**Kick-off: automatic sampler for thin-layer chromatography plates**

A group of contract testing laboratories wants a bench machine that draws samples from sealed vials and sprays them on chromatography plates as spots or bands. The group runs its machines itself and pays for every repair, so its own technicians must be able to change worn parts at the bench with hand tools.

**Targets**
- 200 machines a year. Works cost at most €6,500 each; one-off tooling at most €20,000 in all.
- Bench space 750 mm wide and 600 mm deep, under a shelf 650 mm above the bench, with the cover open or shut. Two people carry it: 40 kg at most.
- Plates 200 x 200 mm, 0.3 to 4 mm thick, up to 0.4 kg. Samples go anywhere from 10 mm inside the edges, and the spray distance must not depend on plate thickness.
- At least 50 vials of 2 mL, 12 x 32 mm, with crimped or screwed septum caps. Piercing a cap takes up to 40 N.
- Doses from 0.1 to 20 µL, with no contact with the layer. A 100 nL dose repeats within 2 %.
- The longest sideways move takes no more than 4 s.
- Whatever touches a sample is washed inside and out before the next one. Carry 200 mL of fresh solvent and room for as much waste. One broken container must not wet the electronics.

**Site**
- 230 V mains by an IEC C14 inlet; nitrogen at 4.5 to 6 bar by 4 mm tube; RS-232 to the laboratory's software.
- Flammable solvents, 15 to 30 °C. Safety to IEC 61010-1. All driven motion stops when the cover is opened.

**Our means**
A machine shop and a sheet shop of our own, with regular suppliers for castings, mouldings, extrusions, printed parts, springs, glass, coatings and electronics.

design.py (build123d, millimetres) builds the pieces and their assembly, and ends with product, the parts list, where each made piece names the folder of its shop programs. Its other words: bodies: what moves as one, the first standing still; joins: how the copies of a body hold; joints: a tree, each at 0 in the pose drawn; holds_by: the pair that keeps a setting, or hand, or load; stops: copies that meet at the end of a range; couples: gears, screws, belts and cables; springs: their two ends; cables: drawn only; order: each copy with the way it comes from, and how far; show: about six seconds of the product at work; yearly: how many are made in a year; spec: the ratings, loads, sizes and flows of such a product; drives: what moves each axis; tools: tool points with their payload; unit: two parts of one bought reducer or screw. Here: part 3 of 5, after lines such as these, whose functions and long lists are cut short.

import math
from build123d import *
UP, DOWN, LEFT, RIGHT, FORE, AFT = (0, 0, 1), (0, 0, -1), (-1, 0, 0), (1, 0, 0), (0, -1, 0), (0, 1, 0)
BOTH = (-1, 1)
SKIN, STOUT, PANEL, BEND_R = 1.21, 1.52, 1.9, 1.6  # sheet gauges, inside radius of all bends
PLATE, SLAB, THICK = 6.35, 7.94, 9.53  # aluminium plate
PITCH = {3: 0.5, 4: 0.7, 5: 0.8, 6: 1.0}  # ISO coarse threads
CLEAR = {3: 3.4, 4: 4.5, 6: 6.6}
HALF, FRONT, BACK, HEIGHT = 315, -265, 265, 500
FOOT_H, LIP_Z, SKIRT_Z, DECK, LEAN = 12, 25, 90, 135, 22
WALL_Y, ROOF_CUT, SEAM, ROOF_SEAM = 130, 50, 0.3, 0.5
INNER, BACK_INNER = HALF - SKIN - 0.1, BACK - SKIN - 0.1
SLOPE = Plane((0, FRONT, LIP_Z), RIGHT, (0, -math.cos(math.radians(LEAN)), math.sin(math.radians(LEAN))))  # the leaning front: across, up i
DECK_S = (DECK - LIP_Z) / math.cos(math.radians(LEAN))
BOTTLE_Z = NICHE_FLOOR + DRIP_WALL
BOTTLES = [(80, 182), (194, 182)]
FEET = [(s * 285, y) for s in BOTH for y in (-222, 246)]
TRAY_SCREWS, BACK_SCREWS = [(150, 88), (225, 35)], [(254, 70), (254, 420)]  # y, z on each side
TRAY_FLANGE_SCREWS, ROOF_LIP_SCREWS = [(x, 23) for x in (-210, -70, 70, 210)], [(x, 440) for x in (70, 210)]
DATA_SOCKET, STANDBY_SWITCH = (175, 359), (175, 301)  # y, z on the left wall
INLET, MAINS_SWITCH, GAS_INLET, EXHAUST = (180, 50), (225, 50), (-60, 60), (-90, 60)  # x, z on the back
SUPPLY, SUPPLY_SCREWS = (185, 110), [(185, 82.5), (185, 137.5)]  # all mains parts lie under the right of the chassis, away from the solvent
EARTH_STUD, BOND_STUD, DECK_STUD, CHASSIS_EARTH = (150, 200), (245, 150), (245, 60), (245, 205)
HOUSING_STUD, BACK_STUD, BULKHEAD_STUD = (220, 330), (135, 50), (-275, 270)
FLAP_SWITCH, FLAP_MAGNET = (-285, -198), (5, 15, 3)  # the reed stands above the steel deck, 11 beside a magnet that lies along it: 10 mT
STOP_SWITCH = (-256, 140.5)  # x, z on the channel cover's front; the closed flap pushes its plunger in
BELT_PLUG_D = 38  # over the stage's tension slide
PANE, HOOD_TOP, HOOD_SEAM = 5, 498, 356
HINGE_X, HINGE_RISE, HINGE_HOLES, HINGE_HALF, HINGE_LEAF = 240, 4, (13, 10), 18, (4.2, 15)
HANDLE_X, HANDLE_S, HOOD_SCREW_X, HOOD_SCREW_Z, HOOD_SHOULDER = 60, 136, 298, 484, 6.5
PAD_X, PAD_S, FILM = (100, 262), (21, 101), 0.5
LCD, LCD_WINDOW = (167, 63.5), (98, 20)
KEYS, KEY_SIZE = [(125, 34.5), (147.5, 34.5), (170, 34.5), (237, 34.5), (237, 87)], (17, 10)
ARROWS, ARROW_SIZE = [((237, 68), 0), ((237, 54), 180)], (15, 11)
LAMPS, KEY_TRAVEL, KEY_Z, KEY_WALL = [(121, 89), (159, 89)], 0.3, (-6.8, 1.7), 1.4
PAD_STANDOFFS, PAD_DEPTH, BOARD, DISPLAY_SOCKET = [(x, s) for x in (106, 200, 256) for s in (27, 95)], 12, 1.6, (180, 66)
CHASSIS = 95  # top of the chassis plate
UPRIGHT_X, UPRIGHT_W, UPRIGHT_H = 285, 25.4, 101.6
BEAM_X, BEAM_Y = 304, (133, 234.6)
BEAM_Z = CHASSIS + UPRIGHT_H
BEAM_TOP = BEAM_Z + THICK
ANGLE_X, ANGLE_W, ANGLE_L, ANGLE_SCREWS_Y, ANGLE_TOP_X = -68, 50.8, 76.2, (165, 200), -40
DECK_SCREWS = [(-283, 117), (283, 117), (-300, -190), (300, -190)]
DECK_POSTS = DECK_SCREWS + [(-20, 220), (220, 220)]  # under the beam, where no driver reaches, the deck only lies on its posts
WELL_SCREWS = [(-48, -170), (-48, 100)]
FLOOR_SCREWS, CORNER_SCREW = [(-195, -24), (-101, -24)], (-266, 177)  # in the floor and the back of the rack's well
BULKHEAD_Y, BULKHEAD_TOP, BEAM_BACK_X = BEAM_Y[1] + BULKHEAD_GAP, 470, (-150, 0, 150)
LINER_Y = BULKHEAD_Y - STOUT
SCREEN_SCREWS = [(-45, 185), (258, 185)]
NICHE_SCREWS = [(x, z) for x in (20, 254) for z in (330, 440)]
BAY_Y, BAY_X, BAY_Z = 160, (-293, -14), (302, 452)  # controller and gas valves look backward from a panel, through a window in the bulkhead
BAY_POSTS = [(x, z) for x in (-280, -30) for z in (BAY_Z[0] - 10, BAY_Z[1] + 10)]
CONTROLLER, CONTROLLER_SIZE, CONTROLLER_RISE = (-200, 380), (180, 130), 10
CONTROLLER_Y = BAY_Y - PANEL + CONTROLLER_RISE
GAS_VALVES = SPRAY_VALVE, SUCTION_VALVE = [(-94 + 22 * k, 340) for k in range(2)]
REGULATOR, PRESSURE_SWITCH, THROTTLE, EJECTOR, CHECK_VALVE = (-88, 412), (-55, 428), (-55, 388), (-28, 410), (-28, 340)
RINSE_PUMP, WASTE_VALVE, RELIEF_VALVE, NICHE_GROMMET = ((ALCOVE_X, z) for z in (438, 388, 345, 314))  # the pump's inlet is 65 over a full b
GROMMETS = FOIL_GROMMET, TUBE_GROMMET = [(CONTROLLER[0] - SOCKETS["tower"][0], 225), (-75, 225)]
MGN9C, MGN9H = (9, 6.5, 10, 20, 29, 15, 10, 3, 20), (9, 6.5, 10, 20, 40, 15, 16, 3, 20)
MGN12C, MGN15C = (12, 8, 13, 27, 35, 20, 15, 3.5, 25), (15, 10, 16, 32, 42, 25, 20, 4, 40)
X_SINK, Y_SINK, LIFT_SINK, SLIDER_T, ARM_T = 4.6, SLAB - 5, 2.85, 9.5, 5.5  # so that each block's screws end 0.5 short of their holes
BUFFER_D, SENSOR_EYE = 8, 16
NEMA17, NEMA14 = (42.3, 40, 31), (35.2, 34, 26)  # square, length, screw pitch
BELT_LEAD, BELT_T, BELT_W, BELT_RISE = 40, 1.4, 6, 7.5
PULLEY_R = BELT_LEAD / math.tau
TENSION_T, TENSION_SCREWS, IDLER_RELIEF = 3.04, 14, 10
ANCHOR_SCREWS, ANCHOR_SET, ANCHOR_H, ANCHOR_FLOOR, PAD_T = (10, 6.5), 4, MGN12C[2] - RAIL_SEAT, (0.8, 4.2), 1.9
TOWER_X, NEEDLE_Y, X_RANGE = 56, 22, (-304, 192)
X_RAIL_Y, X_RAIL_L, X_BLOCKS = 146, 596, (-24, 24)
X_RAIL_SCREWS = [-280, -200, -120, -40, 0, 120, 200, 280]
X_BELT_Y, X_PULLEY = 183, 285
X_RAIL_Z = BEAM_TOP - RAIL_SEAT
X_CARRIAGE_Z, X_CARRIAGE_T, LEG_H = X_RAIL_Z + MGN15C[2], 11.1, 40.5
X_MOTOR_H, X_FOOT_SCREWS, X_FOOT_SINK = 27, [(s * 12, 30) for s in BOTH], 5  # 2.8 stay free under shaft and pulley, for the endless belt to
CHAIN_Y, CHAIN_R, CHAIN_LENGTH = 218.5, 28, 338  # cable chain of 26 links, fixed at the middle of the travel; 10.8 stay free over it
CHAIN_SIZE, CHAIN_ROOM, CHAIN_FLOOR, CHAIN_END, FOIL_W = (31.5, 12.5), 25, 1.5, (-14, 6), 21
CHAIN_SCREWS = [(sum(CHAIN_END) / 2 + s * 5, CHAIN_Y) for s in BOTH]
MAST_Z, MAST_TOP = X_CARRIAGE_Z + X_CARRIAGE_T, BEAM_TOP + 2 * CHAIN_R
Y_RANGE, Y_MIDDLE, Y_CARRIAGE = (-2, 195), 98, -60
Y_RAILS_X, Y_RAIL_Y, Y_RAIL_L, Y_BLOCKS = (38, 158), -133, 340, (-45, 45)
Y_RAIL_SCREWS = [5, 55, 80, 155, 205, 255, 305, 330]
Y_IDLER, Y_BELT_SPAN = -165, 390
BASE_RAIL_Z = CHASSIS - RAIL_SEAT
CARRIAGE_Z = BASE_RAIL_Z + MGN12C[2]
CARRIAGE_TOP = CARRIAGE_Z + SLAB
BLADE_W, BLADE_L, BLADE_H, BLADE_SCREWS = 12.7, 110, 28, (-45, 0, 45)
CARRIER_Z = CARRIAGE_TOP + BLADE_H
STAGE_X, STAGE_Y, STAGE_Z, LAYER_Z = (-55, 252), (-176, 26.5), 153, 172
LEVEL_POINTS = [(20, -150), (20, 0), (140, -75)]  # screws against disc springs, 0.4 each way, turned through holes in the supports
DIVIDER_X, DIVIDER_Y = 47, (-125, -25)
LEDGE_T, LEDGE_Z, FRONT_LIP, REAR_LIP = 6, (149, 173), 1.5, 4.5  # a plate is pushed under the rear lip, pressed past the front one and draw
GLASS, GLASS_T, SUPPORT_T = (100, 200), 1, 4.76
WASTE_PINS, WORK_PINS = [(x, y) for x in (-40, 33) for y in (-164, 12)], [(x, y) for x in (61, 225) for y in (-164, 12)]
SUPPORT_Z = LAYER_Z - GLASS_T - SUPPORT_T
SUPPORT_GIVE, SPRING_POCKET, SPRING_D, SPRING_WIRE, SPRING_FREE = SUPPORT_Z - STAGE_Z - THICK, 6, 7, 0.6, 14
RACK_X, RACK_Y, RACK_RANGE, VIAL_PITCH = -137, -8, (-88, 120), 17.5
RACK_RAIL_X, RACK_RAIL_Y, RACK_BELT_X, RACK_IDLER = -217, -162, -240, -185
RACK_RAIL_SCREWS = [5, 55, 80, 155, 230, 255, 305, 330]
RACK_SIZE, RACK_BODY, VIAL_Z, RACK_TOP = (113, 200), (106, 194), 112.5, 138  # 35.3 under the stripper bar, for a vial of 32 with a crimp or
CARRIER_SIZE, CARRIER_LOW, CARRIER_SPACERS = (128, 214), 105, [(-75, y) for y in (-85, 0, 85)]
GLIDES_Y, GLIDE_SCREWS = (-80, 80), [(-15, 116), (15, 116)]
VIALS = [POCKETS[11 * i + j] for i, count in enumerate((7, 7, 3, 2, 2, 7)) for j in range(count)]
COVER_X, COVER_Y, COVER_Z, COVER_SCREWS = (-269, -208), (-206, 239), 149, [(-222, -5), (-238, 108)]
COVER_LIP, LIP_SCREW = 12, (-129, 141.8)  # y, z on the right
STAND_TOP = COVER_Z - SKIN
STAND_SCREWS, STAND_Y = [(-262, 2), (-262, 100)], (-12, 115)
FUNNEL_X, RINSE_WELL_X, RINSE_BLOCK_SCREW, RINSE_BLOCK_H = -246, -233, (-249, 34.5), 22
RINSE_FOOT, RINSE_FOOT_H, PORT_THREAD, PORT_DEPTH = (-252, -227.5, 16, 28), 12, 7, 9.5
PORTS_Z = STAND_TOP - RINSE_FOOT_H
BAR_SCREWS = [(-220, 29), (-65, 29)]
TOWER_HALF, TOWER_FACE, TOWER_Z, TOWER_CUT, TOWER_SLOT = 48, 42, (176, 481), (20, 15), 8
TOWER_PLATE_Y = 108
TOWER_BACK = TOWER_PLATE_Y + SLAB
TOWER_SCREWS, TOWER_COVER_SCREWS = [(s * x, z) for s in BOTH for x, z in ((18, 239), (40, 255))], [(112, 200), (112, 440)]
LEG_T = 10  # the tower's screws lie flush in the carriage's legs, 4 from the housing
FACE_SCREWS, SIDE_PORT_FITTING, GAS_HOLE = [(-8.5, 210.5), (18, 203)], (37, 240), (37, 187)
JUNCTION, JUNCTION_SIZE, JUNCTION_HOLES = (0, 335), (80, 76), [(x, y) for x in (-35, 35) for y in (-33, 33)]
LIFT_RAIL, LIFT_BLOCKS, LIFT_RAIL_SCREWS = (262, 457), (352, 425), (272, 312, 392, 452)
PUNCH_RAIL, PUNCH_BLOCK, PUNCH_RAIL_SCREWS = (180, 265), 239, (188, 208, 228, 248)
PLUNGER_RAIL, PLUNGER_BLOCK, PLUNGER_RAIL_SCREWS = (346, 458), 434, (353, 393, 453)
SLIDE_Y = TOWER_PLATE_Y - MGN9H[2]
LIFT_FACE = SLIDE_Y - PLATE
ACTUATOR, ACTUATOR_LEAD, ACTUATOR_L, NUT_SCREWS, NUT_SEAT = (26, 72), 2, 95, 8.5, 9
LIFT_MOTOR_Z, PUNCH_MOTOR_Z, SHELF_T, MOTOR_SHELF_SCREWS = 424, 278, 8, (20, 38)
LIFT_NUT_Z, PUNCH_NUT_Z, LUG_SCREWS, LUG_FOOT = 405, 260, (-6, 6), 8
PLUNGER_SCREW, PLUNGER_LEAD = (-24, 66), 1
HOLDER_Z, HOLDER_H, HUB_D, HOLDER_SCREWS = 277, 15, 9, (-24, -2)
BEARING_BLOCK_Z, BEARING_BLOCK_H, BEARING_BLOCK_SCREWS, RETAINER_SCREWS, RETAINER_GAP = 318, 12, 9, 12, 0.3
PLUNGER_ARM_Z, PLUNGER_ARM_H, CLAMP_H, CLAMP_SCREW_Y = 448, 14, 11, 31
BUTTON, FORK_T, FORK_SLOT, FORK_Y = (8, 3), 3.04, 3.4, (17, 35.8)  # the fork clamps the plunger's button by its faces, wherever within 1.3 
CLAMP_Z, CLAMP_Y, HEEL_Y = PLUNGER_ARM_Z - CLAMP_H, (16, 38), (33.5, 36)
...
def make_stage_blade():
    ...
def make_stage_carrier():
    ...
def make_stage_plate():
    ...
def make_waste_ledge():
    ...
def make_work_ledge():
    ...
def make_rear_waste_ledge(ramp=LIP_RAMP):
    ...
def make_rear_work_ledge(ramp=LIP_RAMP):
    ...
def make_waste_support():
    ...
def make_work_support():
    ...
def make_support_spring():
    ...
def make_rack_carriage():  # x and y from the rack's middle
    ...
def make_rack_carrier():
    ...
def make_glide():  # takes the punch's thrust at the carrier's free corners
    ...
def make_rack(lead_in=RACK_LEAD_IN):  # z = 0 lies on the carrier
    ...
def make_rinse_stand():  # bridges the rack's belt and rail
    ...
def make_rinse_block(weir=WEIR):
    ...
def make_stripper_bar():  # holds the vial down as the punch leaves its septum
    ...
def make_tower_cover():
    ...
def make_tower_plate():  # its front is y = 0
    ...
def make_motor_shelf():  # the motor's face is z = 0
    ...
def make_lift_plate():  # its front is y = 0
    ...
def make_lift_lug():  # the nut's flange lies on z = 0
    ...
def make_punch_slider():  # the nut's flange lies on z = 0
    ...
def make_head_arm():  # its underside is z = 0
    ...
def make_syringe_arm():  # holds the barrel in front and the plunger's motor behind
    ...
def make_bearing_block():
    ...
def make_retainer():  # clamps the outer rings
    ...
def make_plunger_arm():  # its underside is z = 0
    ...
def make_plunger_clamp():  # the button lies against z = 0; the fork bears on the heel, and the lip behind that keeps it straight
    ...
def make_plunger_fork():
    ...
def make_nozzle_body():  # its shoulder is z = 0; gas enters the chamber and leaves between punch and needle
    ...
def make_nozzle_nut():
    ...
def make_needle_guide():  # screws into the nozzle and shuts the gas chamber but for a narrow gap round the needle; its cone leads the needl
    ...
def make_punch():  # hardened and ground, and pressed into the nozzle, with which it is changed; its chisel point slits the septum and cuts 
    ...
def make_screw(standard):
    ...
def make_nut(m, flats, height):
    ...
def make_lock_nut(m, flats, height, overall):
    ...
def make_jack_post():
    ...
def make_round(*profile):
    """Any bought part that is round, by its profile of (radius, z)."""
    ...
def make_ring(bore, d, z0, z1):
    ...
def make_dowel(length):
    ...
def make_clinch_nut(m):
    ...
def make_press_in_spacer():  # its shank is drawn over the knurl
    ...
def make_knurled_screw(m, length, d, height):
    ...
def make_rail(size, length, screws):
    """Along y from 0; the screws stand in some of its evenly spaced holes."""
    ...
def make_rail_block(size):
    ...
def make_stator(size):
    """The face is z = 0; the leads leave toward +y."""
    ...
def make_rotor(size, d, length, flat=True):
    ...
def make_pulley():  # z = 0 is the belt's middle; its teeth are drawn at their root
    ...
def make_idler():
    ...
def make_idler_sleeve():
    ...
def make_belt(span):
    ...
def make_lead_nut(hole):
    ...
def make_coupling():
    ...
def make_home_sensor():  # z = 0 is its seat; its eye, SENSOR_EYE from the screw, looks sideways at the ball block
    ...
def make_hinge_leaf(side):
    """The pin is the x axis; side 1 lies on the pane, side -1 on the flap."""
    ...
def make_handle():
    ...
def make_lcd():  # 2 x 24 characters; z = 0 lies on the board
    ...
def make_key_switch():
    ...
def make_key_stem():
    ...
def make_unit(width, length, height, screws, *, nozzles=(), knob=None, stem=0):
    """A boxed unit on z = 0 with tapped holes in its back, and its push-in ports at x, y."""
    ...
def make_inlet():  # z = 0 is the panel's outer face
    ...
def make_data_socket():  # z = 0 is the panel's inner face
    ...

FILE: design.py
def make_rocker():
    with BuildPart() as switch:
        block(-3.9, 3.9, -2.4, 2.4, -17.1, -11)
        block(-9.5, 9.5, -6.35, 6.35, -11, 0)
        block(-10.5, 10.5, -7.5, 7.5, 0, 2)
        prism(across(5), [(-7.85, 2), (7.85, 2), (8.3, 5.1), (-8.3, 2.2)], 10)
    return switch.part


def make_bottle():  # 250 mL, GL45 neck
    with BuildPart() as bottle:
        with BuildSketch(Plane.XZ):
            with BuildLine():
                FilletPolyline((0, 0), (35, 0), (35, 86), (20, 104), (20, 138), radius=6)
                Line((20, 138), (16, 138))
                FilletPolyline((16, 138), (16, 103), (32.5, 85), (32.5, 3), (0, 3), radius=4)
                Line((0, 3), (0, 0))
            make_face()
        revolve(axis=Axis.Z)
        turned([(19, 124), (22.5, 124), (22.5, 136), (19, 136)])
    return bottle.part


def make_bottle_cap():
    with BuildPart() as cap:
        turned([(22.5, 118), (27, 118), (27, 141), (25, 143), (0, 143), (0, 138), (22.5, 138)])
        with Locations((0, 0, 131)), PolarLocations(27.4, 24):
            Cylinder(1.2, 22, mode=Mode.SUBTRACT)
    return cap.part


def make_cap_ports():
    with BuildPart() as ports:
        turned([(0, 143), (14, 143), (14, 145), (22, 145), (22, 147), (0, 147)])
        pins([(s * 5, 0, 147) for s in BOTH], UP, 6, 6)
    return ports.part


def make_side_port():
    with BuildPart() as port:
        turned([(3.5, -5), (5, -5), (5, 5), (3.5, 5)])
        pins([(0, -4, 0)], FORE, 8, 9)
    return port.part


def make_grommet(hole, bore, lip, sheet):
    r = hole / 2
    return make_round((bore / 2, -lip), (r + lip, -lip), (r + lip, 0), (r, 0), (r, sheet), (r + lip, sheet), (r + lip, sheet + lip), (bore / 2, sheet + lip))


def make_chain_end():
    w, h = CHAIN_SIZE
    with BuildPart() as end:
        block(*CHAIN_END, CHAIN_Y - w / 2, CHAIN_Y + w / 2, 0, h)
        block(*CHAIN_END, CHAIN_Y - CHAIN_ROOM / 2, CHAIN_Y + CHAIN_ROOM / 2, CHAIN_FLOOR, h, mode=Mode.SUBTRACT)
        holes(up(CHAIN_SCREWS, 0), DOWN, CLEAR[3], CHAIN_FLOOR)
    return end.part


def make_edge_trim():  # on the sill of the bulkhead's window, where the leads pass
    with BuildPart() as trim:
        block(BAY_X[0] + 6, BAY_X[1] - 6, -1.5, PANEL + 1.5, -6, 2)
        block(*BAY_X, 0, PANEL, -6, 0, mode=Mode.SUBTRACT)
    return trim.part


def make_flap_magnet():
    w, length, t = FLAP_MAGNET
    with BuildPart() as magnet:
        block(-w / 2, w / 2, -length / 2, length / 2, -t, 0)
    return magnet.part


def make_blanking_plug(hole):
    r = hole / 2
    return make_round((r - 1, -6), (r - 0.4, -6), (r + 0.35, -SKIN - 0.4), (r + 0.35, -SKIN), (r - 0.05, -SKIN), (r - 0.05, 0), (r + 2, 0), (r + 1.5, 1), (0, 1), (0, 0), (r - 1, 0))


def make_barb(m, stem):  # gas fitting for 4 mm tube; it goes in with thread sealant
    return make_round((0.6, -stem), (m / 2, -stem), (m / 2, 0), (2.6, 0), (2.6, 2.5), (1.4, 2.5), (1.7, 5), (1.1, 7), (0.6, 7))


# ================================================================ Where everything stands
TOWER = Pos(TOWER_X, 0, 0)
NEEDLE = TOWER * Pos(0, NEEDLE_Y, 0)
RACK = Pos(RACK_X, RACK_Y, 0)
Y_SLIDE = Pos(Y_MIDDLE, Y_CARRIAGE, 0)
FACE = SLOPE.location
UPWARD = Plane(origin=(0, 0, 0), x_dir=RIGHT, z_dir=FORE).location  # y up, z to the front
UNDER = CHASSIS - SLAB
X_MOTOR = at((-X_PULLEY, X_BELT_Y, BEAM_TOP + X_MOTOR_H), DOWN, RIGHT)
BELT_MOTORS = [X_MOTOR, *(at((*p, UNDER), UP, AFT) for p in BASE_MOTORS)]
PULLEYS = [at((-X_PULLEY, X_BELT_Y, BEAM_TOP + BELT_RISE), UP, RIGHT), *(at((*p, CHASSIS + BELT_RISE), UP, AFT) for p in BASE_MOTORS)]
IDLERS = [Pos(X_PULLEY, X_BELT_Y, BEAM_TOP), *(Pos(*p, CHASSIS) * Rot(Z=90) for p in BASE_IDLERS)]
ANCHORS = [TOWER * Pos(*X_ANCHOR, BEAM_TOP), Y_SLIDE * Pos(PULLEY_R, 0, CHASSIS) * Rot(Z=-90), Pos(RACK_BELT_X - PULLEY_R, RACK_Y, CHASSIS) * Rot(Z=90)]
ACTUATORS = [TOWER * at((*ACTUATOR, z), DOWN, LEFT) for z in (LIFT_MOTOR_Z, PUNCH_MOTOR_Z)]
PLUNGER_DRIVE = TOWER * Pos(*PLUNGER_SCREW, 0)
HINGES = [FACE * Pos(s * HINGE_X, HOOD_SEAM, HINGE_RISE) for s in BOTH]
COUPLING_Z, SHOULDER_Z = HOLDER_Z + 14, BEARING_BLOCK_Z + BEARING_BLOCK_H + RETAINER_GAP
EARTHS = [Pos(*EARTH_STUD, FOOT_H + STOUT), at((SKIN - HALF, *HOUSING_STUD), RIGHT), at(facing([BACK_STUD], BACK - SKIN)[0], FORE), Pos(*BOND_STUD, FOOT_H + STOUT),
          at((*DECK_STUD, DECK - SKIN), DOWN), at(facing([BULKHEAD_STUD], BULKHEAD_Y + PANEL)[0], AFT)]
SECOND_EARTH = EARTHS[0] * Pos(Z=4.8)  # the inlet's earth lies alone under the first nut; the bonds go on above it
KEY_PLACES = [FACE * Pos(*p, -PAD_DEPTH) for p in KEYS + [p for p, _ in ARROWS]]


def seats(points, way, frame=Location()):
    return [frame * at(p, way) for p in points]


def on_sides(points, x, inward=False, frame=Location()):
    return [frame * at((s * x, y, z), (-s if inward else s, 0, 0)) for s in BOTH for y, z in points]


# name: standard, body, seats. Set screws, the nozzle's nut, and all screws of rails, drives and moving links go in with medium thread lock; none is used near acrylic.
FASTENERS = {
    "Pillar screw": ("ISO4762 M6x20", "frame", seats(up(FEET, CHASSIS), UP)),
    "Upright screw": ("ISO4762 M6x20", "frame", seats(up(UPRIGHT_HOLES, UNDER), DOWN)),
    "Post screw": ("ISO4762 M4x16", "frame", seats(up(DECK_POSTS + STAND_SCREWS + ANGLE_FOOT_HOLES + BAR_SCREWS[1:], UNDER), DOWN)),
    "Earth screw": ("ISO4762 M4x8", "frame", seats(up([CHASSIS_EARTH], UNDER - 1.6), DOWN)),
    "Base rail screw": ("ISO4762 M3x10", "frame", seats(up(BASE_RAIL_HOLES, BASE_RAIL_Z + 3.5), UP)),
    "Base motor screw": ("ISO4762 M3x12", "frame", seats(up(BASE_MOTOR_HOLES, CHASSIS), UP)),
    "Base tension screw": ("ISO7380 M3x10", "frame", seats(up(BASE_TENSION_HOLES, CHASSIS + TENSION_T), UP)),
    "Idler screw": ("ISO7380 M3x14", "frame", [p * Pos(Z=BELT_RISE + 4.9) for p in IDLERS]),
    "Base sensor screw": ("ISO7380 M3x12", "frame", seats(up(BASE_SENSORS, CHASSIS + 7.4), UP)),
    "Well screw": ("ISO7380 M3x6", "frame", seats(up(WELL_SCREWS, CHASSIS + SKIN), UP)),
    "Floor screw": ("ISO7380 M3x6", "frame", seats(up(FLOOR_SCREWS, CHASSIS), UP)),
    "Corner screw": ("ISO7380 M3x6", "frame", seats(facing([CORNER_SCREW], BULKHEAD_Y), FORE)),
    "Supply screw": ("ISO7380 M3x6", "frame", seats(up(SUPPLY_SCREWS, FOOT_H), DOWN)),
    "Deck screw": ("ISO4762 M4x8", "frame", seats(up(DECK_SCREWS, DECK), UP)),
    "Display screw": ("ISO7380 M3x6", "frame", seats(up(PAD_STANDOFFS, -PAD_DEPTH - BOARD), DOWN, FACE)),
    "Rinse block screw": ("ISO4762 M4x20", "frame", seats(up([RINSE_BLOCK_SCREW], STAND_TOP + RINSE_BLOCK_H - 8), UP)),
    "Channel screw": ("ISO7380 M4x8", "frame", seats(up(COVER_SCREWS, COVER_Z), UP)),
    "Lip screw": ("ISO7380 M3x4", "frame", seats(beside([LIP_SCREW], COVER_X[1]), RIGHT)),
    "Bar screw": ("ISO7380 M4x8", "frame", seats(up(BAR_SCREWS, STAND_TOP + PANEL), UP)),
    "Beam screw": ("ISO4762 M6x16", "frame", seats(up(UPRIGHT_HOLES, BEAM_TOP - 6.2), UP)),
    "Angle screw": ("ISO4762 M4x12", "frame", seats(up(ANGLE_TOP_HOLES, BEAM_TOP - 4.2), UP)),
    "X rail screw": ("ISO4762 M3x12", "frame", seats(up(X_RAIL_HOLES, X_RAIL_Z + 5.5), UP)),
    "X motor screw": ("ISO4762 M3x10", "frame", seats(up(square(0, 0, NEMA17[2]), 6), UP, X_MOTOR)),
    "Bracket screw": ("ISO4762 M4x30", "frame", seats(up(X_FOOT_HOLES, BEAM_TOP + X_MOTOR_H - X_FOOT_SINK), UP)),
    "X tension screw": ("ISO7380 M3x10", "frame", seats(up(X_TENSION_HOLES, BEAM_TOP + TENSION_T), UP)),
    "X sensor screw": ("ISO7380 M3x12", "frame", seats(up([X_SENSOR], BEAM_TOP + 7.4), UP)),

    "Bulkhead screw": ("ISO7380 M4x16", "frame", seats(facing(UPRIGHT_BACK_HOLES + BEAM_BACK_HOLES, BULKHEAD_Y + PANEL), AFT)),
    "Screen screw": ("ISO7380 M3x6", "frame", seats(facing(SCREEN_SCREWS, BULKHEAD_Y - SKIN), FORE)),
    "Niche screw": ("ISO7380 M3x6", "frame", seats(facing(NICHE_SCREWS, LINER_Y), FORE)),
    "Controller screw": ("ISO7380 M3x6", "frame", seats(facing(CONTROLLER_POSTS, CONTROLLER_Y + BOARD), AFT)),
    "Panel screw": ("ISO7380 M4x8", "frame", seats(facing(BAY_POSTS, BAY_Y - PANEL), FORE) + seats(facing(BAY_POSTS, BULKHEAD_Y + PANEL), AFT)),
    "Hatch screw": ("ISO7380 M3x6", "frame", seats(facing(HATCH_HOLES, BACK + SKIN), AFT)),
    "Chain screw": ("ISO7380 M3x8", "frame", seats(up(CHAIN_SCREWS, BEAM_TOP + CHAIN_FLOOR), UP)),
    "Mast screw": ("ISO7380 M3x6", "tower", seats(up(CHAIN_SCREWS, MAST_TOP + CHAIN_FLOOR), UP, TOWER)),
    "Valve screw": ("ISO7380 M3x6", "frame", seats(facing(GAS_UNIT_HOLES, BAY_Y - PANEL), FORE)),
    "Alcove screw": ("ISO7380 M3x8", "frame", seats(facing(WET_UNIT_HOLES, BULKHEAD_Y + PANEL), AFT)),
    "Inlet screw": ("ISO7380 M3x8", "frame", seats(facing(INLET_HOLES, BACK + 3.5), AFT)),
    "Housing screw": ("ISO7380 M3x6", "frame", on_sides(TRAY_SCREWS, HALF)),
    "Back screw": ("ISO7380 M3x6", "frame", on_sides(BACK_SCREWS, HALF) + seats(facing(TRAY_FLANGE_SCREWS + ROOF_LIP_SCREWS, BACK), AFT)),
    "Pane screw": ("ISO10642 M3x14", "frame", seats(up(HINGE_SCREWS[1], 2.5), UP, FACE)),
    "Flap screw": ("ISO10642 M3x14", "flap", seats(up(HINGE_SCREWS[-1], 2.5), UP, FACE)),
    "Handle screw": ("ISO7380 M4x12", "flap", seats([(s * HANDLE_X, HANDLE_S, -PANE) for s in BOTH], DOWN, FACE)),
    "X pulley screw": ("ISO4026 M3x6", "x rotor", seats([(8, 0, 7)], RIGHT, PULLEYS[0])),
    "Y pulley screw": ("ISO4026 M3x6", "stage rotor", seats([(8, 0, 7)], RIGHT, PULLEYS[1])),
    "Rack pulley screw": ("ISO4026 M3x6", "rack rotor", seats([(8, 0, 7)], RIGHT, PULLEYS[2])),
    **{f"{name} belt screw": ("ISO4026 M3x6", body, seats([(s * ANCHOR_SET, BELT_T / 2 + PAD_T + 6, BELT_RISE) for s in BOTH], AFT, place))
       for name, body, place in zip(("X", "Y", "Rack"), ("tower", "stage", "rack"), ANCHORS)},
    "Y block screw": ("ISO4762 M3x8", "stage", seats(up(Y_BLOCK_HOLES, CARRIAGE_TOP - Y_SINK), UP, Y_SLIDE)),
    "Y anchor screw": ("ISO4762 M3x16", "stage", seats(up(Y_ANCHOR_HOLES, CARRIAGE_TOP), UP, Y_SLIDE)),
    "Blade screw": ("ISO4762 M4x40", "stage", seats([(0, y, CARRIER_Z + PLATE) for y in BLADE_SCREWS], UP, Y_SLIDE)),
    "Levelling screw": ("ISO4762 M4x16", "stage", seats(up(LEVEL_POINTS, STAGE_Z + THICK - 4.2), UP)),
    "Ledge screw": ("ISO10642 M3x12", "stage", [at((x, y + s * LEDGE_T, z), (0, s, 0)) for s, y in zip(BOTH, STAGE_Y) for x, z in LEDGE_HOLES[s]]),
    "Rack block screw": ("ISO4762 M3x8", "rack", seats(up(RACK_BLOCK_HOLES, CARRIAGE_TOP - Y_SINK), UP, RACK)),
    "Rack anchor screw": ("ISO4762 M3x16", "rack", seats(up(RACK_ANCHOR_HOLES, CARRIAGE_TOP), UP, RACK)),
    "Carrier screw": ("ISO7380 M3x25", "rack", seats(up(CARRIER_SPACERS, DECK), UP, RACK)),
    "Glide screw": ("ISO7380 M3x8", "rack", seats(beside(GLIDE_HOLES, CARRIER_SIZE[0] / 2), RIGHT, RACK)),
    "X block screw": ("ISO4762 M3x10", "tower", seats(up(X_BLOCK_HOLES, MAST_Z - X_SINK), UP, TOWER)),
    "X anchor screw": ("ISO4762 M3x25", "tower", seats(up(X_ANCHOR_HOLES, MAST_Z + STOUT), UP, TOWER)),
    "Tower screw": ("ISO10642 M4x16", "tower", seats(facing(TOWER_SCREWS, TOWER_BACK + LEG_T), AFT, TOWER)),
    "Tower rail screw": ("ISO4762 M3x10", "tower", seats(facing(TOWER_RAIL_HOLES, TOWER_PLATE_Y - 3), FORE, TOWER)),
    "Tower sensor screw": ("ISO7380 M3x12", "tower", seats(facing(TOWER_SENSORS, TOWER_PLATE_Y - 7.4), FORE, TOWER)),
    "Junction screw": ("ISO7380 M3x10", "tower", seats(facing(JUNCTION_POSTS, TOWER_BACK + 3 + BOARD), AFT, TOWER)),
    "Shelf screw": ("ISO4762 M3x16", "tower", seats(facing(sum(MOTOR_SHELF_HOLES.values(), []), TOWER_BACK), AFT, TOWER)),
    "Lift motor screw": ("ISO4762 M3x12", "tower", seats(up(square(0, 0, NEMA14[2]), SHELF_T), UP, ACTUATORS[0])),
    "Punch motor screw": ("ISO4762 M3x12", "tower", seats(up(square(0, 0, NEMA14[2]), SHELF_T), UP, ACTUATORS[1])),
    "Tower cover screw": ("ISO7380 M3x6", "tower", on_sides(TOWER_COVER_SCREWS, TOWER_HALF, frame=TOWER)),
    "Face screw": ("ISO7380 M3x4", "tower", seats(facing(FACE_SCREWS, TOWER_FACE), FORE, TOWER)),
    "Lift block screw": ("ISO4762 M3x6", "lift", seats(facing(LIFT_BLOCK_HOLES, LIFT_FACE + LIFT_SINK), FORE, TOWER)),
    "Lug screw": ("ISO4762 M3x12", "lift", seats(facing(LUG_HOLES, LIFT_FACE - LUG_FOOT), FORE, TOWER)),
    "Lift nut screw": ("ISO4762 M3x12", "lift", seats(up(ACTUATOR_NUT_HOLES, LIFT_NUT_Z - NUT_SEAT), DOWN, TOWER)),
    "Holder screw": ("ISO7380 M4x12", "lift", seats(facing(HOLDER_HOLES, SLIDE_Y), AFT, TOWER)),
    "Bearing block screw": ("ISO7380 M3x12", "lift", seats(facing(BEARING_BLOCK_HOLES, SLIDE_Y), AFT, TOWER)),
    "Retainer screw": ("ISO4762 M3x10", "lift", seats(up(RETAINER_HOLES, SHOULDER_Z + PANEL), UP, TOWER)),
    "Plunger motor screw": ("ISO4762 M3x10", "lift", seats(up(square(*PLUNGER_SCREW, NEMA14[2]), HOLDER_Z + HOLDER_H - 9), UP, TOWER)),
    "Plunger rail screw": ("ISO4762 M3x8", "lift", seats(facing(PLUNGER_RAIL_HOLES, LIFT_FACE - 3), FORE, TOWER)),
    "Plunger sensor screw": ("ISO7380 M3x12", "lift", seats(facing([PLUNGER_SENSOR], LIFT_FACE - 7.4), FORE, TOWER)),
    "Coupling screw": ("ISO4026 M3x6", "plunger rotor", seats([(0, -8, COUPLING_Z + z) for z in (4.5, 15.5)], FORE, PLUNGER_DRIVE)),
    "Plunger block screw": ("ISO4762 M3x8", "plunger", seats(facing(PLUNGER_BLOCK_HOLES, LIFT_FACE - MGN9C[2] - ARM_T), FORE, TOWER)),
    "Plunger nut screw": ("ISO7380 M3x8", "plunger", seats(up(PLUNGER_NUT_HOLES, PLUNGER_ARM_Z + PLUNGER_ARM_H + 3), UP, TOWER)),
    "Clamp screw": ("ISO4762 M3x16", "plunger", seats([(0, CLAMP_SCREW_Y, PLUNGER_ARM_Z + PLUNGER_ARM_H - 3.2)], UP, TOWER)),
    "Punch block screw": ("ISO4762 M3x12", "punch", seats(facing(PUNCH_BLOCK_HOLES, SLIDE_Y - SLIDER_T), FORE, TOWER)),
    "Punch nut screw": ("ISO4762 M3x12", "punch", seats(up(ACTUATOR_NUT_HOLES, PUNCH_NUT_Z - NUT_SEAT), DOWN, TOWER)),
    "Head screw": ("ISO4762 M3x12", "punch", seats(up(HEAD_SCREWS, HEAD_Z), DOWN, TOWER)),
}


def copies(piece, places):
    return [place * piece for place in places]


def screws(name):
    standard, _, places = FASTENERS[name]
    return copies(make_screw(standard), places)


if __name__ == "__main__":
    base_rail, base_block, long_block = make_rail(MGN12C, Y_RAIL_L, Y_RAIL_SCREWS), make_rail_block(MGN12C), make_rail_block(MGN9H)
    stator, shaft, pulley, idler, sleeve = make_stator(NEMA17), make_rotor(NEMA17, 5, 24), make_pulley(), make_idler(), make_idler_sleeve()
    small_stator, lead_screw, lead_nut = make_stator(NEMA14), make_rotor(NEMA14, 6, ACTUATOR_L, flat=False), make_lead_nut(3)
    buffer, sensor = make_round((0, -5), (1.5, -5), (1.5, 0), (BUFFER_D / 2, 0), (BUFFER_D / 2, 8), (0, 8)), make_home_sensor()
    clinch, rocker, chain_end = make_clinch_nut(3), make_rocker(), make_chain_end()
    guide_pin, thumb_screw = make_dowel(18), make_knurled_screw(3, 7, 9, 3.5)
    with BuildPart() as glass:
        block(0, GLASS[0], 0, GLASS[1], -GLASS_T, 0)
    fluid_screws = [(0, -8), (0, 8)]
    back = lambda x, z, y: Pos(x, y, z) * UPWARD
    bay = lambda x, z, y=BAY_Y: at((x, y, z), AFT, LEFT)
    alcove = lambda x, z: back(x, z, LINER_Y)
    assembly = Compound(children=[
        Location() * make_tray(),  # Tray-1
        *copies(make_round((0, -FOOT_H), (18, -FOOT_H), (19, 0), (3, 0), (3, 12), (0, 12)), seats(up(FEET, FOOT_H), UP)),  # Foot
        *copies(make_pillar(), seats(up(FEET, FOOT_H + STOUT), UP)),  # Pillar
        *copies(clinch, on_sides(TRAY_SCREWS, INNER - STOUT, inward=True) + seats(facing(TRAY_FLANGE_SCREWS, BACK_INNER - STOUT), FORE)),  # Tray nut
        *copies(make_round((0, 0), (2, 0), (2, 12), (0, 12)), [p * Pos(Z=-t) for p, t in zip(EARTHS, (STOUT, SKIN, SKIN, STOUT, SKIN, PANEL))]),  # Earth stud
        *copies(make_ring(4.3, 8, 0, 1.6), [*EARTHS, at((*CHASSIS_EARTH, UNDER), DOWN), SECOND_EARTH]),  # Earth terminal
        *copies(make_nut(4, 7, 3.2), [p * Pos(Z=1.6) for p in (*EARTHS, SECOND_EARTH)]),  # Earth nut
        Pos(*SUPPLY, FOOT_H + STOUT) * make_unit(82, 99, 30, [(x - SUPPLY[0], y - SUPPLY[1]) for x, y in SUPPLY_SCREWS]),  # Power supply-1
        Pos(Z=CHASSIS) * make_chassis_plate(),  # Chassis plate-1
        *copies(make_upright(), [Pos(s * UPRIGHT_X, 0, CHASSIS) for s in BOTH]),  # Upright
        *copies(make_dowel(16), seats(up(UPRIGHT_DOWELS, CHASSIS - 7) + up(UPRIGHT_DOWELS, BEAM_Z - 9), UP)),  # Dowel
        Pos(ANGLE_X, BEAM_Y[0], BEAM_Z) * Rot(X=180) * make_middle_angle(),  # Middle angle-1
        Pos(Z=BEAM_Z) * make_beam(),  # Beam-1
        *copies(make_deck_post(), seats(up(DECK_POSTS, CHASSIS), UP)),  # Deck post
        Location() * make_well_wall(),  # Well wall-1
        Location() * make_base_cover(),  # Base cover-1
        Pos(Y_MIDDLE, 0, DECK) * make_slot_rim(),  # Slot rim-1
        Pos(Y_MIDDLE, Y_IDLER, DECK) * make_blanking_plug(BELT_PLUG_D),  # Belt plug-1
        at((*FLAP_SWITCH, DECK - SKIN), DOWN) * make_round((0, -20), (3, -20), (3, 0), (4.5, 0), (4.5, 1), (0, 1)),  # Flap switch-1
        *copies(make_nut(6, 10, 3.2), [Pos(*FLAP_SWITCH, DECK), at(facing([STOP_SWITCH], COVER_Y[0] + SKIN)[0], AFT)]),  # Flap switch nut
        at(facing([STOP_SWITCH], COVER_Y[0])[0], FORE) * make_round((0, -20), (3, -20), (3, 0), (4.5, 0), (4.5, 1), (2.6, 1), (2.6, 3), (1.5, 3), (1.5, COVER_Y[0] - behind_pane(STOP_SWITCH[1]) - 1), (0, COVER_Y[0] - behind_pane(STOP_SWITCH[1]))),  # Stop switch-1
        FACE * make_keypad_film(),  # Keypad film-1
        *copies(make_ring(3, 4.2, 0, PAD_DEPTH), seats(up(PAD_STANDOFFS, 0), DOWN, FACE)),  # Display standoff
        FACE * Pos(Z=-PAD_DEPTH - BOARD) * make_display_board(),  # Display board-1
        FACE * Pos(*LCD, -PAD_DEPTH) * make_lcd(),  # Display-1
        *copies(make_key_switch(), KEY_PLACES),  # Key switch
        *copies(make_key_stem(), KEY_PLACES),  # Key stem
        *copies(make_key(), [FACE * Pos(*p) for p in KEYS]),  # Key
        *copies(make_arrow_key(), [FACE * Pos(*p) * Rot(Z=turn) for p, turn in ARROWS]),  # Arrow key
        *copies(make_round((0, -10), (1.45, -10), (1.45, -2), (1.595, -SKIN), (1.595, 0), (1.5, 0), (1.5, FILM), (1.9, FILM), (1.2, FILM + 0.8), (0, FILM + 0.8)), [FACE * Pos(*p) for p in LAMPS]),  # Light pipe
        Location() * make_bulkhead(),  # Bulkhead-1
        *copies(clinch, seats(facing([*SCREEN_SCREWS, *NICHE_SCREWS, CORNER_SCREW], BULKHEAD_Y + PANEL), AFT)),  # Bulkhead nut
        *copies(make_press_in_spacer(), seats(facing(UPRIGHT_BACK_HOLES + BEAM_BACK_HOLES, BULKHEAD_Y), FORE)),  # Bulkhead spacer
        Pos(0, BULKHEAD_Y, BAY_Z[0]) * make_edge_trim(),  # Edge trim-1
        *copies(make_panel_post(), seats(facing(BAY_POSTS, BAY_Y), AFT)),  # Panel post
        Location() * make_service_panel(),  # Service panel-1
        *copies(make_ring(3, 4.2, 0, CONTROLLER_RISE), seats(facing(CONTROLLER_POSTS, BAY_Y - PANEL), AFT)),  # Controller standoff
        *copies(make_grommet(30, 24, 1.5, PANEL), seats(facing(GROMMETS, BULKHEAD_Y), AFT)),  # Grommet
        bay(*CONTROLLER, CONTROLLER_Y) * make_controller_board(),  # Controller board-1
        *copies(make_unit(16, 44, 22, fluid_screws, nozzles=[(0, -15), (0, -5)]), [bay(*p) for p in GAS_VALVES]),  # Gas valve
        alcove(*RINSE_PUMP) * make_unit(18, 44, 22, fluid_screws, nozzles=[(0, -15), (0, -5)]),  # Rinse pump-1
        alcove(*WASTE_VALVE) * make_unit(16, 44, 22, fluid_screws, nozzles=[(0, -15), (0, -5), (0, 5)]),  # Solvent valve-1
        alcove(*RELIEF_VALVE) * make_unit(16, 34, 22, fluid_screws, nozzles=[(0, -10), (0, 10)]),  # Relief valve-1
        bay(*CHECK_VALVE) * make_unit(14, 34, 16, fluid_screws, nozzles=[(0, -10), (0, 10)]),  # Check valve-1
        bay(*THROTTLE) * make_unit(14, 34, 18, fluid_screws, nozzles=[(0, -10), (0, 10)], stem=14),  # Throttle-1
        bay(*REGULATOR) * make_unit(26, 28, 26, fluid_screws, nozzles=square(0, 0, 12), knob=(20, 24)),  # Regulator-1
        bay(*PRESSURE_SWITCH) * make_unit(18, 34, 18, fluid_screws, nozzles=[(0, -10)]),  # Pressure switch-1
        bay(*EJECTOR) * make_unit(14, 56, 16, fluid_screws, nozzles=[(0, 20), (0, 0), (0, -20)]),  # Ejector-1
        Location() * make_splash_screen(),  # Splash screen-1
        Location() * make_niche_liner(),  # Niche liner-1
        bay(*NICHE_GROMMET, LINER_Y) * make_grommet(16, 12, 1.5, STOUT + PANEL),  # Niche grommet-1
        Location() * make_drip_tray(),  # Drip tray-1
        Location() * make_bottle_shelf(),  # Bottle shelf-1
        *copies(make_bottle(), seats(up(BOTTLES, BOTTLE_Z), UP)),  # Bottle
        *copies(make_bottle_cap(), seats(up(BOTTLES, BOTTLE_Z), UP)),  # Bottle cap
        *copies(make_cap_ports(), seats(up(BOTTLES, BOTTLE_Z), UP)),  # Cap ports
        Location() * make_rear_housing(),  # Rear housing-1
        *copies(make_clinch_nut(4), seats([(s * HOOD_SCREW_X, WALL_Y + SKIN, HOOD_SCREW_Z) for s in BOTH], AFT)),  # Hood nut
        *copies(clinch, seats(facing(ROOF_LIP_SCREWS, BACK_INNER - SKIN), FORE)),  # Roof nut
        at((SKIN - HALF, *DATA_SOCKET), LEFT, UP) * make_data_socket(),  # Data socket-1
        *copies(make_jack_post(), seats(beside(SOCKET_HOLES, -HALF), LEFT)),  # Jack post
        at((-HALF, *STANDBY_SWITCH), LEFT, UP) * rocker,  # Standby switch-1
        Location() * make_back_panel(),  # Back panel-1
        *copies(clinch, on_sides(BACK_SCREWS, INNER - SKIN, inward=True)),  # Back nut
        *copies(clinch, seats(facing(HATCH_HOLES, BACK - SKIN), FORE)),  # Hatch nut
        Location() * make_hatch(),  # Hatch-1
        at((MAINS_SWITCH[0], BACK, MAINS_SWITCH[1]), AFT, UP) * rocker,  # Mains switch-1
        at((INLET[0], BACK, INLET[1]), AFT, RIGHT) * make_inlet(),  # Mains inlet-1
        *copies(clinch, seats(facing(INLET_HOLES, BACK - SKIN), FORE)),  # Inlet nut
        bay(*GAS_INLET, BACK) * make_round((2, -16), (6, -16), (6, 0), (8, 0), (8, 4), (2, 4)),  # Gas union-1
        bay(*EXHAUST, BACK) * make_round((2, -16), (6, -16), (6, 0), (8, 0), (8, 6), (4, 6), (4, -6), (2, -6)),  # Exhaust union-1
        *copies(make_nut(12, 14, 4), seats(facing([GAS_INLET, EXHAUST], BACK - SKIN), FORE)),  # Gas union nut
        *copies(make_hood_side(), [Pos(-HALF, 0), Pos(HALF - PANE, 0)]),  # Hood side
        *copies(make_hood_foot(), [Pos(Z=DECK + PANE) * Rot(Y=180), Pos(Z=DECK)]),  # Hood foot
        Pos(Z=HOOD_TOP - PANE) * make_hood_top(),  # Hood top-1
        *copies(make_hood_lug(), [Pos(s * HOOD_SCREW_X, WALL_Y, HOOD_SCREW_Z) for s in BOTH]),  # Hood lug
        *copies(make_round((0, -6), (2, -6), (2, 0), (HOOD_SHOULDER / 2, 0), (HOOD_SHOULDER / 2, 5.5), (5.1, 5.5), (5.5, 5.9), (5.5, 9.1), (5.1, 9.5), (0, 9.5)), seats([(s * HOOD_SCREW_X, WALL_Y, HOOD_SCREW_Z) for s in BOTH], FORE)),  # Hood screw
        FACE * make_front_pane(),  # Front pane-1
        FACE * make_flap(),  # Flap-1
        *copies(make_hinge_leaf(1), HINGES),  # Fixed leaf
        *copies(make_hinge_leaf(-1), HINGES),  # Moving leaf
        *copies(make_hinge_plate(), [p * Pos(Z=-HINGE_RISE - PANE - STOUT) * Rot(Z=turn) for turn in (0, 180) for p in HINGES]),  # Hinge plate
        *copies(make_lock_nut(3, 5.5, 2.4, 4), seats(up(HINGE_SCREWS[1] + HINGE_SCREWS[-1], -PANE - STOUT), DOWN, FACE)),  # Hinge nut
        FACE * Pos(0, HANDLE_S) * make_handle(),  # Handle-1
        FACE * Pos(FLAP_SWITCH[0], DECK_S + 15, -PANE) * make_flap_magnet(),  # Flap magnet-1
        *copies(stator, BELT_MOTORS),  # Belt motor
        *copies(shaft, BELT_MOTORS),  # Belt motor rotor
        *copies(pulley, PULLEYS),  # Pulley
        *copies(make_tension_slide(), IDLERS),  # Tension slide
        *copies(sleeve, [p * Pos(Z=BELT_RISE) for p in IDLERS]),  # Idler sleeve
        *copies(idler, [p * Pos(Z=BELT_RISE) for p in IDLERS]),  # Idler
        *copies(make_belt_anchor(), ANCHORS),  # Belt anchor
        *copies(make_belt_pad(), ANCHORS),  # Belt pad
        Pos(0, X_BELT_Y, BEAM_TOP + BELT_RISE) * make_belt(2 * X_PULLEY),  # X belt-1
        *copies(make_belt(Y_BELT_SPAN), [Pos(x, y + Y_BELT_SPAN / 2, CHASSIS + BELT_RISE) * Rot(Z=90) for x, y in BASE_IDLERS]),  # Y belt
        Pos(-X_PULLEY, X_BELT_Y, BEAM_TOP) * make_motor_bracket(),  # Motor bracket-1
        Pos(-X_RAIL_L / 2, X_RAIL_Y, X_RAIL_Z) * Rot(Z=-90) * make_rail(MGN15C, X_RAIL_L, [x + X_RAIL_L / 2 for x in X_RAIL_SCREWS]),  # X rail-1
        *copies(make_rail_block(MGN15C), [TOWER * Pos(x, X_RAIL_Y, X_RAIL_Z) * Rot(Z=-90) for x in X_BLOCKS]),  # X block
        *copies(base_rail, [Pos(x, Y_RAIL_Y, BASE_RAIL_Z) for x in Y_RAILS_X]),  # Y rail
        *copies(base_block, [Pos(x, Y_CARRIAGE + y, BASE_RAIL_Z) for x in Y_RAILS_X for y in Y_BLOCKS]),  # Y block
        Pos(RACK_RAIL_X, RACK_RAIL_Y, BASE_RAIL_Z) * make_rail(MGN12C, Y_RAIL_L, RACK_RAIL_SCREWS),  # Rack rail-1
        *copies(base_block, [Pos(RACK_RAIL_X, RACK_Y + y, BASE_RAIL_Z) for y in Y_BLOCKS]),  # Rack block
        *copies(buffer, seats(up(X_BUFFERS, BEAM_TOP) + up(BASE_BUFFERS, CHASSIS), UP)),  # Buffer
        *copies(buffer, seats(facing(TOWER_BUFFERS, TOWER_PLATE_Y) + facing(PLUNGER_BUFFERS, LIFT_FACE), FORE, TOWER)),  # Buffer
        *copies(sensor, [Pos(*X_SENSOR, BEAM_TOP) * Rot(Z=90), *(Pos(*p, CHASSIS) for p in BASE_SENSORS)]),  # Home sensor
        *copies(sensor, [TOWER * back(*TOWER_SENSORS[0], TOWER_PLATE_Y), TOWER * back(*TOWER_SENSORS[1], TOWER_PLATE_Y), TOWER * back(*PLUNGER_SENSOR, LIFT_FACE)]),  # Home sensor
        Y_SLIDE * Pos(Z=CARRIAGE_Z) * make_y_carriage(),  # Y carriage-1
        Y_SLIDE * Pos(Z=CARRIAGE_TOP) * make_stage_blade(),  # Stage blade-1
        Pos(Z=CARRIER_Z) * make_stage_carrier(),  # Stage carrier-1
        *copies(make_ring(4.2, 12, 0, STAGE_Z - CARRIER_Z - PLATE), seats(up(LEVEL_POINTS, CARRIER_Z + PLATE), UP)),  # Levelling discs
        Pos(Z=STAGE_Z) * make_stage_plate(),  # Stage plate-1
        *copies(make_dowel(20), [Pos(DIVIDER_X, y, LAYER_Z - 18) for y in DIVIDER_Y]),  # Divider pin
        Pos(LEDGES[0][0], STAGE_Y[0], LAYER_Z) * make_waste_ledge(),  # Waste ledge-1
        Pos(LEDGES[1][0], STAGE_Y[0], LAYER_Z) * make_work_ledge(),  # Work ledge-1
        Pos(LEDGES[0][0], STAGE_Y[1], LAYER_Z) * Rot(Z=180) * make_rear_waste_ledge(),  # Rear waste ledge-1
        Pos(LEDGES[1][0], STAGE_Y[1], LAYER_Z) * Rot(Z=180) * make_rear_work_ledge(),  # Rear work ledge-1
        Pos(Z=SUPPORT_Z) * make_waste_support(),  # Waste support-1
        Pos(Z=SUPPORT_Z) * make_work_support(),  # Work support-1
        *copies(guide_pin, seats(up(WASTE_PINS + WORK_PINS, SUPPORT_Z + 3.5), DOWN)),  # Guide pin

        *copies(make_support_spring(), seats(up(WASTE_PINS + WORK_PINS, STAGE_Z + THICK - SPRING_POCKET), UP)),  # Support spring
        *copies(glass.part, [Pos(x, STAGE_Y[0] + 0.05, LAYER_Z) for x in (DIVIDER_X - 2.05 - GLASS[0], DIVIDER_X + 2.05)]),  # Layer plate
        RACK * Pos(Z=CARRIAGE_Z) * make_rack_carriage(),  # Rack carriage-1
        *copies(make_carrier_spacer(), seats(up(CARRIER_SPACERS, CARRIAGE_TOP), UP, RACK)),  # Carrier spacer
        RACK * make_rack_carrier(),  # Rack carrier-1
        *copies(make_glide(), [RACK * Pos(Y=y) for y in GLIDES_Y]),  # Glide
        RACK * at((0, -CARRIER_SIZE[1] / 2, 126.5), AFT) * make_round((0, -3), (4.2, -3), (5, 0), (0, 0)),  # Carrier button-1
        RACK * Pos(Z=DECK) * make_rack(),  # Rack-1
        *copies(make_round((0, 0), (5.8, 0), (5.8, 24), (4, 27), (4, 28.5), (5.4, 29), (5.4, 32), (3, 32), (3, 26), (4.8, 23), (4.8, 1), (0, 1)), seats(up(VIALS, VIAL_Z), UP, RACK)),  # Vial
        *copies(make_round((5.4, 27.8), (5.8, 27.8), (5.8, 33.2), (2.8, 33.2), (1.1, 32.6), (1.1, 32), (5.4, 32)), seats(up(VIALS, VIAL_Z), UP, RACK)),  # Vial cap
        Pos(Z=CHASSIS) * make_rinse_stand(),  # Rinse stand-1
        Pos(Z=STAND_TOP) * make_rinse_block(),  # Rinse block-1
        *copies(make_round((0.8, -PORT_DEPTH), (2.4, -PORT_DEPTH), (2.4, 1 - PORT_THREAD), (3, 1 - PORT_THREAD), (3, 1), (4.5, 1), (4.5, 9), (0.8, 9)), seats([(x, NEEDLE_Y, PORTS_Z) for x in (FUNNEL_X, RINSE_WELL_X)], DOWN)),  # Rinse fitting
        Location() * make_channel_cover(),  # Channel cover-1
        at((COVER_X[1] - SKIN, *LIP_SCREW), LEFT) * clinch,  # Lip nut-1
        Pos(*BAR_SCREWS[1], CHASSIS) * make_bar_post(),  # Bar post-1
        Pos(Z=STAND_TOP) * make_stripper_bar(),  # Stripper bar-1
        TOWER * Pos(Z=X_CARRIAGE_Z) * make_x_carriage(),  # X carriage-1
        TOWER * Pos(Z=MAST_Z) * make_cable_mast(),  # Cable mast-1
        *copies(clinch, seats(up(CHAIN_SCREWS, MAST_TOP - STOUT), DOWN, TOWER)),  # Mast nut
        *copies(chain_end, [Pos(Z=BEAM_TOP), TOWER * Pos(Z=MAST_TOP)]),  # Cable chain end
        TOWER * Pos(Y=TOWER_PLATE_Y) * make_tower_plate(),  # Tower plate-1
        TOWER * make_tower_cover(),  # Tower cover-1
        *copies(clinch, seats(facing(FACE_SCREWS, TOWER_FACE + SKIN), AFT, TOWER)),  # Face nut
        TOWER * back(*SIDE_PORT_FITTING, TOWER_FACE) * make_round((0.8, -4), (2.7, -4), (3.35, -SKIN - 0.5), (3.35, -SKIN), (2.95, -SKIN), (2.95, 0), (5.5, 0), (5.5, 5), (4.5, 6), (0.8, 6)),  # Tube bushing-1
        TOWER * at((GAS_HOLE[0], TOWER_FACE, GAS_HOLE[1]), AFT) * make_grommet(6.4, 4.2, 1.2, SKIN),  # Gas grommet-1
        *copies(make_ring(3.2, 6, 0, 3), seats(facing(JUNCTION_POSTS, TOWER_BACK), AFT, TOWER)),  # Board spacer
        TOWER * at((JUNCTION[0], TOWER_BACK + 3, JUNCTION[1]), AFT, LEFT) * make_junction_board(),  # Junction board-1
        TOWER * back(0, LIFT_RAIL[0], TOWER_PLATE_Y) * make_rail(MGN9H, LIFT_RAIL[1] - LIFT_RAIL[0], [z - LIFT_RAIL[0] for z in LIFT_RAIL_SCREWS]),  # Lift rail-1
        *copies(long_block, [TOWER * back(0, z, TOWER_PLATE_Y) for z in LIFT_BLOCKS]),  # Lift block
        TOWER * back(ACTUATOR[0], PUNCH_RAIL[0], TOWER_PLATE_Y) * make_rail(MGN9H, PUNCH_RAIL[1] - PUNCH_RAIL[0], [z - PUNCH_RAIL[0] for z in PUNCH_RAIL_SCREWS]),  # Punch rail-1
        TOWER * back(ACTUATOR[0], PUNCH_BLOCK, TOWER_PLATE_Y) * long_block,  # Punch block-1
        *copies(make_motor_shelf(), [TOWER * Pos(Z=z) for z in (LIFT_MOTOR_Z, PUNCH_MOTOR_Z)]),  # Motor shelf
        *copies(small_stator, ACTUATORS),  # Actuator motor
        *copies(lead_screw, ACTUATORS),  # Actuator screw
        *copies(lead_nut, [TOWER * Pos(*ACTUATOR, z) for z in (LIFT_NUT_Z, PUNCH_NUT_Z)]),  # Actuator nut
        TOWER * Pos(Z=LIFT_NUT_Z) * make_lift_lug(),  # Lift lug-1
        TOWER * Pos(Y=LIFT_FACE) * make_lift_plate(),  # Lift plate-1
        TOWER * Pos(Z=HOLDER_Z) * make_syringe_arm(),  # Syringe arm-1
        PLUNGER_DRIVE * Pos(Z=HOLDER_Z) * small_stator,  # Plunger motor-1
        PLUNGER_DRIVE * at((0, 0, HOLDER_Z), UP, FORE) * make_rotor(NEMA14, 5, 23),  # Plunger motor rotor-1
        PLUNGER_DRIVE * at((0, 0, COUPLING_Z), UP, FORE) * make_coupling(),  # Coupling-1
        TOWER * Pos(Z=BEARING_BLOCK_Z) * make_bearing_block(),  # Bearing block-1
        *copies(make_ring(8.6, 16, 0, 5), [PLUNGER_DRIVE * Pos(Z=SHOULDER_Z - z) for z in (10, 5)]),  # Outer ring
        *copies(make_ring(5, 8.5, 0, 5), [PLUNGER_DRIVE * Pos(Z=SHOULDER_Z - z) for z in (10, 5)]),  # Inner ring
        PLUNGER_DRIVE * Pos(Z=SHOULDER_Z) * make_retainer(),  # Retainer-1
        PLUNGER_DRIVE * Pos(Z=SHOULDER_Z) * make_round((0, -28), (2, -28), (2, -17), (2.5, -17), (2.5, 0), (4, 0), (4, 4), (3, 4), (3, 138), (0, 138)),  # Plunger lead screw-1
        PLUNGER_DRIVE * at((0, 0, SHOULDER_Z - 10), DOWN) * make_lock_nut(5, 8, 4.7, 6.2),  # Thrust nut-1
        PLUNGER_DRIVE * Pos(Z=PLUNGER_ARM_Z + PLUNGER_ARM_H) * make_lead_nut(CLEAR[3]),  # Plunger lead nut-1
        TOWER * back(PLUNGER_SCREW[0], PLUNGER_RAIL[0], LIFT_FACE) * make_rail(MGN9C, PLUNGER_RAIL[1] - PLUNGER_RAIL[0], [z - PLUNGER_RAIL[0] for z in PLUNGER_RAIL_SCREWS]),  # Plunger rail-1
        TOWER * back(PLUNGER_SCREW[0], PLUNGER_BLOCK, LIFT_FACE) * make_rail_block(MGN9C),  # Plunger block-1
        TOWER * Pos(Z=PLUNGER_ARM_Z) * make_plunger_arm(),  # Plunger arm-1
        TOWER * Pos(Z=CLAMP_Z) * make_plunger_clamp(),  # Plunger clamp-1
        TOWER * Pos(Z=FORK_Z) * make_plunger_fork(),  # Plunger fork-1
        TOWER * at((0, CLAMP_SCREW_Y, FORK_Z), DOWN) * make_knurled_screw(3, 10, 9, 3.5),  # Fork screw-1
        *copies(thumb_screw, [NEEDLE * at((s * (HUB_D / 2 + 7), 0, HOLDER_Z + HOLDER_H / 2), (s, 0, 0)) for s in BOTH]),  # Thumb screw
        NEEDLE * Pos(Z=HOLDER_Z) * make_ring(0.73, 7, 3, 87),  # Syringe barrel-1
        NEEDLE * Pos(Z=HOLDER_Z) * make_round((0.25, -6), (2.5, -6), (3.5, -4), (3.5, 0), (HUB_D / 2, 0), (HUB_D / 2, HOLDER_H), (6, HOLDER_H), (6, HOLDER_H + 1.5), (3.5, HOLDER_H + 1.5), (3.5, 3), (0.25, 3)),  # Syringe hub-1
        NEEDLE * Pos(Z=NEEDLE_TIP) * make_ring(0.2, NEEDLE_D, 0, HOLDER_Z + 3 - NEEDLE_TIP),  # Needle-1
        NEEDLE * Pos(Z=SIDE_PORT_Z) * make_side_port(),  # Side port-1
        NEEDLE * Pos(Z=CLAMP_Z) * make_round((0, -90.5), (0.35, -90.5), (0.35, -BUTTON[1]), (BUTTON[0] / 2, -BUTTON[1]), (BUTTON[0] / 2, 0), (0, 0)),  # Plunger-1
        TOWER * Pos(Z=PUNCH_NUT_Z) * make_punch_slider(),  # Punch slider-1
        *copies(make_dowel(12), seats(up(HEAD_DOWELS, HEAD_TOP + HEAD_DOWEL_DEPTH), DOWN, TOWER)),  # Head dowel
        TOWER * Pos(Z=HEAD_Z) * make_head_arm(),  # Head arm-1
        NEEDLE * Pos(Z=HEAD_Z) * make_nozzle_body(),  # Nozzle body-1
        NEEDLE * Pos(Z=HEAD_TOP) * make_nozzle_nut(),  # Nozzle nut-1
        NEEDLE * Pos(Z=HEAD_Z + 10) * make_needle_guide(),  # Needle guide-1
        NEEDLE * Pos(Z=PUNCH_TIP) * make_punch(),  # Punch-1
        NEEDLE * at((6.25, 0, GAS_PORT_Z), RIGHT) * make_barb(3, 3.5),  # Gas barb-1
        *screws("Pillar screw"),  # Pillar screw
        *screws("Upright screw"),  # Upright screw
        *screws("Post screw"),  # Post screw
        *screws("Earth screw"),  # Earth screw
        *screws("Base rail screw"),  # Base rail screw
        *screws("Base motor screw"),  # Base motor screw
        *screws("Base tension screw"),  # Base tension screw
        *screws("Idler screw"),  # Idler screw
        *screws("Base sensor screw"),  # Base sensor screw
        *screws("Well screw"),  # Well screw
        *screws("Floor screw"),  # Floor screw
        *screws("Corner screw"),  # Corner screw
        *screws("Supply screw"),  # Supply screw
        *screws("Deck screw"),  # Deck screw
        *screws("Display screw"),  # Display screw
        *screws("Rinse block screw"),  # Rinse block screw
        *screws("Channel screw"),  # Channel screw
        *screws("Lip screw"),  # Lip screw
        *screws("Bar screw"),  # Bar screw
        *screws("Beam screw"),  # Beam screw
        *screws("Angle screw"),  # Angle screw
        *screws("X rail screw"),  # X rail screw
        *screws("X motor screw"),  # X motor screw
        *screws("Bracket screw"),  # Bracket screw
        *screws("X tension screw"),  # X tension screw
        *screws("X sensor screw"),  # X sensor screw
        *screws("Bulkhead screw"),  # Bulkhead screw
        *screws("Screen screw"),  # Screen screw
        *screws("Niche screw"),  # Niche screw
        *screws("Controller screw"),  # Controller screw
        *screws("Panel screw"),  # Panel screw
        *screws("Hatch screw"),  # Hatch screw
        *screws("Chain screw"),  # Chain screw
        *screws("Mast screw"),  # Mast screw
        *screws("Valve screw"),  # Valve screw
        *screws("Alcove screw"),  # Alcove screw
        *screws("Inlet screw"),  # Inlet screw
        *screws("Housing screw"),  # Housing screw
        *screws("Back screw"),  # Back screw
        *screws("Pane screw"),  # Pane screw
        *screws("Flap screw"),  # Flap screw
        *screws("Handle screw"),  # Handle screw
        *screws("X pulley screw"),  # X pulley screw
        *screws("Y pulley screw"),  # Y pulley screw
        *screws("Rack pulley screw"),  # Rack pulley screw
        *screws("X belt screw"),  # X belt screw
        *screws("Y belt screw"),  # Y belt screw
        *screws("Rack belt screw"),  # Rack belt screw
        *screws("Y block screw"),  # Y block screw
        *screws("Y anchor screw"),  # Y anchor screw
        *screws("Blade screw"),  # Blade screw
        *screws("Levelling screw"),  # Levelling screw
        *screws("Ledge screw"),  # Ledge screw
        *screws("Rack block screw"),  # Rack block screw
        *screws("Rack anchor screw"),  # Rack anchor screw
        *screws("Carrier screw"),  # Carrier screw
        *screws("Glide screw"),  # Glide screw
        *screws("X block screw"),  # X block screw
        *screws("X anchor screw"),  # X anchor screw
        *screws("Tower screw"),  # Tower screw
        *screws("Tower rail screw"),  # Tower rail screw
        *screws("Tower sensor screw"),  # Tower sensor screw
        *screws("Junction screw"),  # Junction screw
        *screws("Shelf screw"),  # Shelf screw
        *screws("Lift motor screw"),  # Lift motor screw
        *screws("Punch motor screw"),  # Punch motor screw
        *screws("Tower cover screw"),  # Tower cover screw
        *screws("Face screw"),  # Face screw
        *screws("Lift block screw"),  # Lift block screw
        *screws("Lug screw"),  # Lug screw
        *screws("Lift nut screw"),  # Lift nut screw
        *screws("Holder screw"),  # Holder screw
        *screws("Bearing block screw"),  # Bearing block screw
        *screws("Retainer screw"),  # Retainer screw
        *screws("Plunger motor screw"),  # Plunger motor screw
        *screws("Plunger rail screw"),  # Plunger rail screw
        *screws("Plunger sensor screw"),  # Plunger sensor screw
        *screws("Coupling screw"),  # Coupling screw
        *screws("Plunger block screw"),  # Plunger block screw
        *screws("Plunger nut screw"),  # Plunger nut screw
        *screws("Clamp screw"),  # Clamp screw
        *screws("Punch block screw"),  # Punch block screw
        *screws("Punch nut screw"),  # Punch nut screw
        *screws("Head screw"),  # Head screw
    ])


# ================================================================ The product
def c(name, *numbers):
    """Copies by their numbers; all of a kind of screw if none is given."""
    return [f"{name}-{k}" for k in numbers or range(1, len(FASTENERS[name][2]) + 1 if name in FASTENERS else 2)]


def first(name, count):
    return c(name, *range(1, count + 1))


def made(material, finish, *names, **more):
    return {name: {"folder": name.lower().replace(" ", "_"), "material": material, "finish": finish, **more} for name in names}


def bought(what, finish, material, *threads, **grams):
    """One unit; each keyword is one of its parts, with its mass. The threads belong to the first."""
    return {name.replace("_", " "): {"bought": what, "finish": finish, "material": material, "grams": g, **({"threads": list(threads)} if threads and not k else {})}
            for k, (name, g) in enumerate(grams.items())}


def standard(what, *names):
    return {name: {"bought": what} for name in names}


def thread(d, start, way, length, male=False, pitch=None):
    return {"male": male, "d": d, "pitch": pitch or PITCH[d], "from": list(start), "to": list(Vector(start) + Vector(way) * length)}


def taps(points, z, way, length):
    return [thread(3, p, way, length) for p in up(points, z)]


def put(names, way=UP, travel=60, **more):
    return {"put": [names] if isinstance(names, str) else names, "from": list(way), "travel": travel, **more}


def group(name, steps, way=UP, travel=60, **more):
    return [{"group": name, "steps": steps}, {"put": ["@" + name], **(more or {"from": list(way), "travel": travel})}]
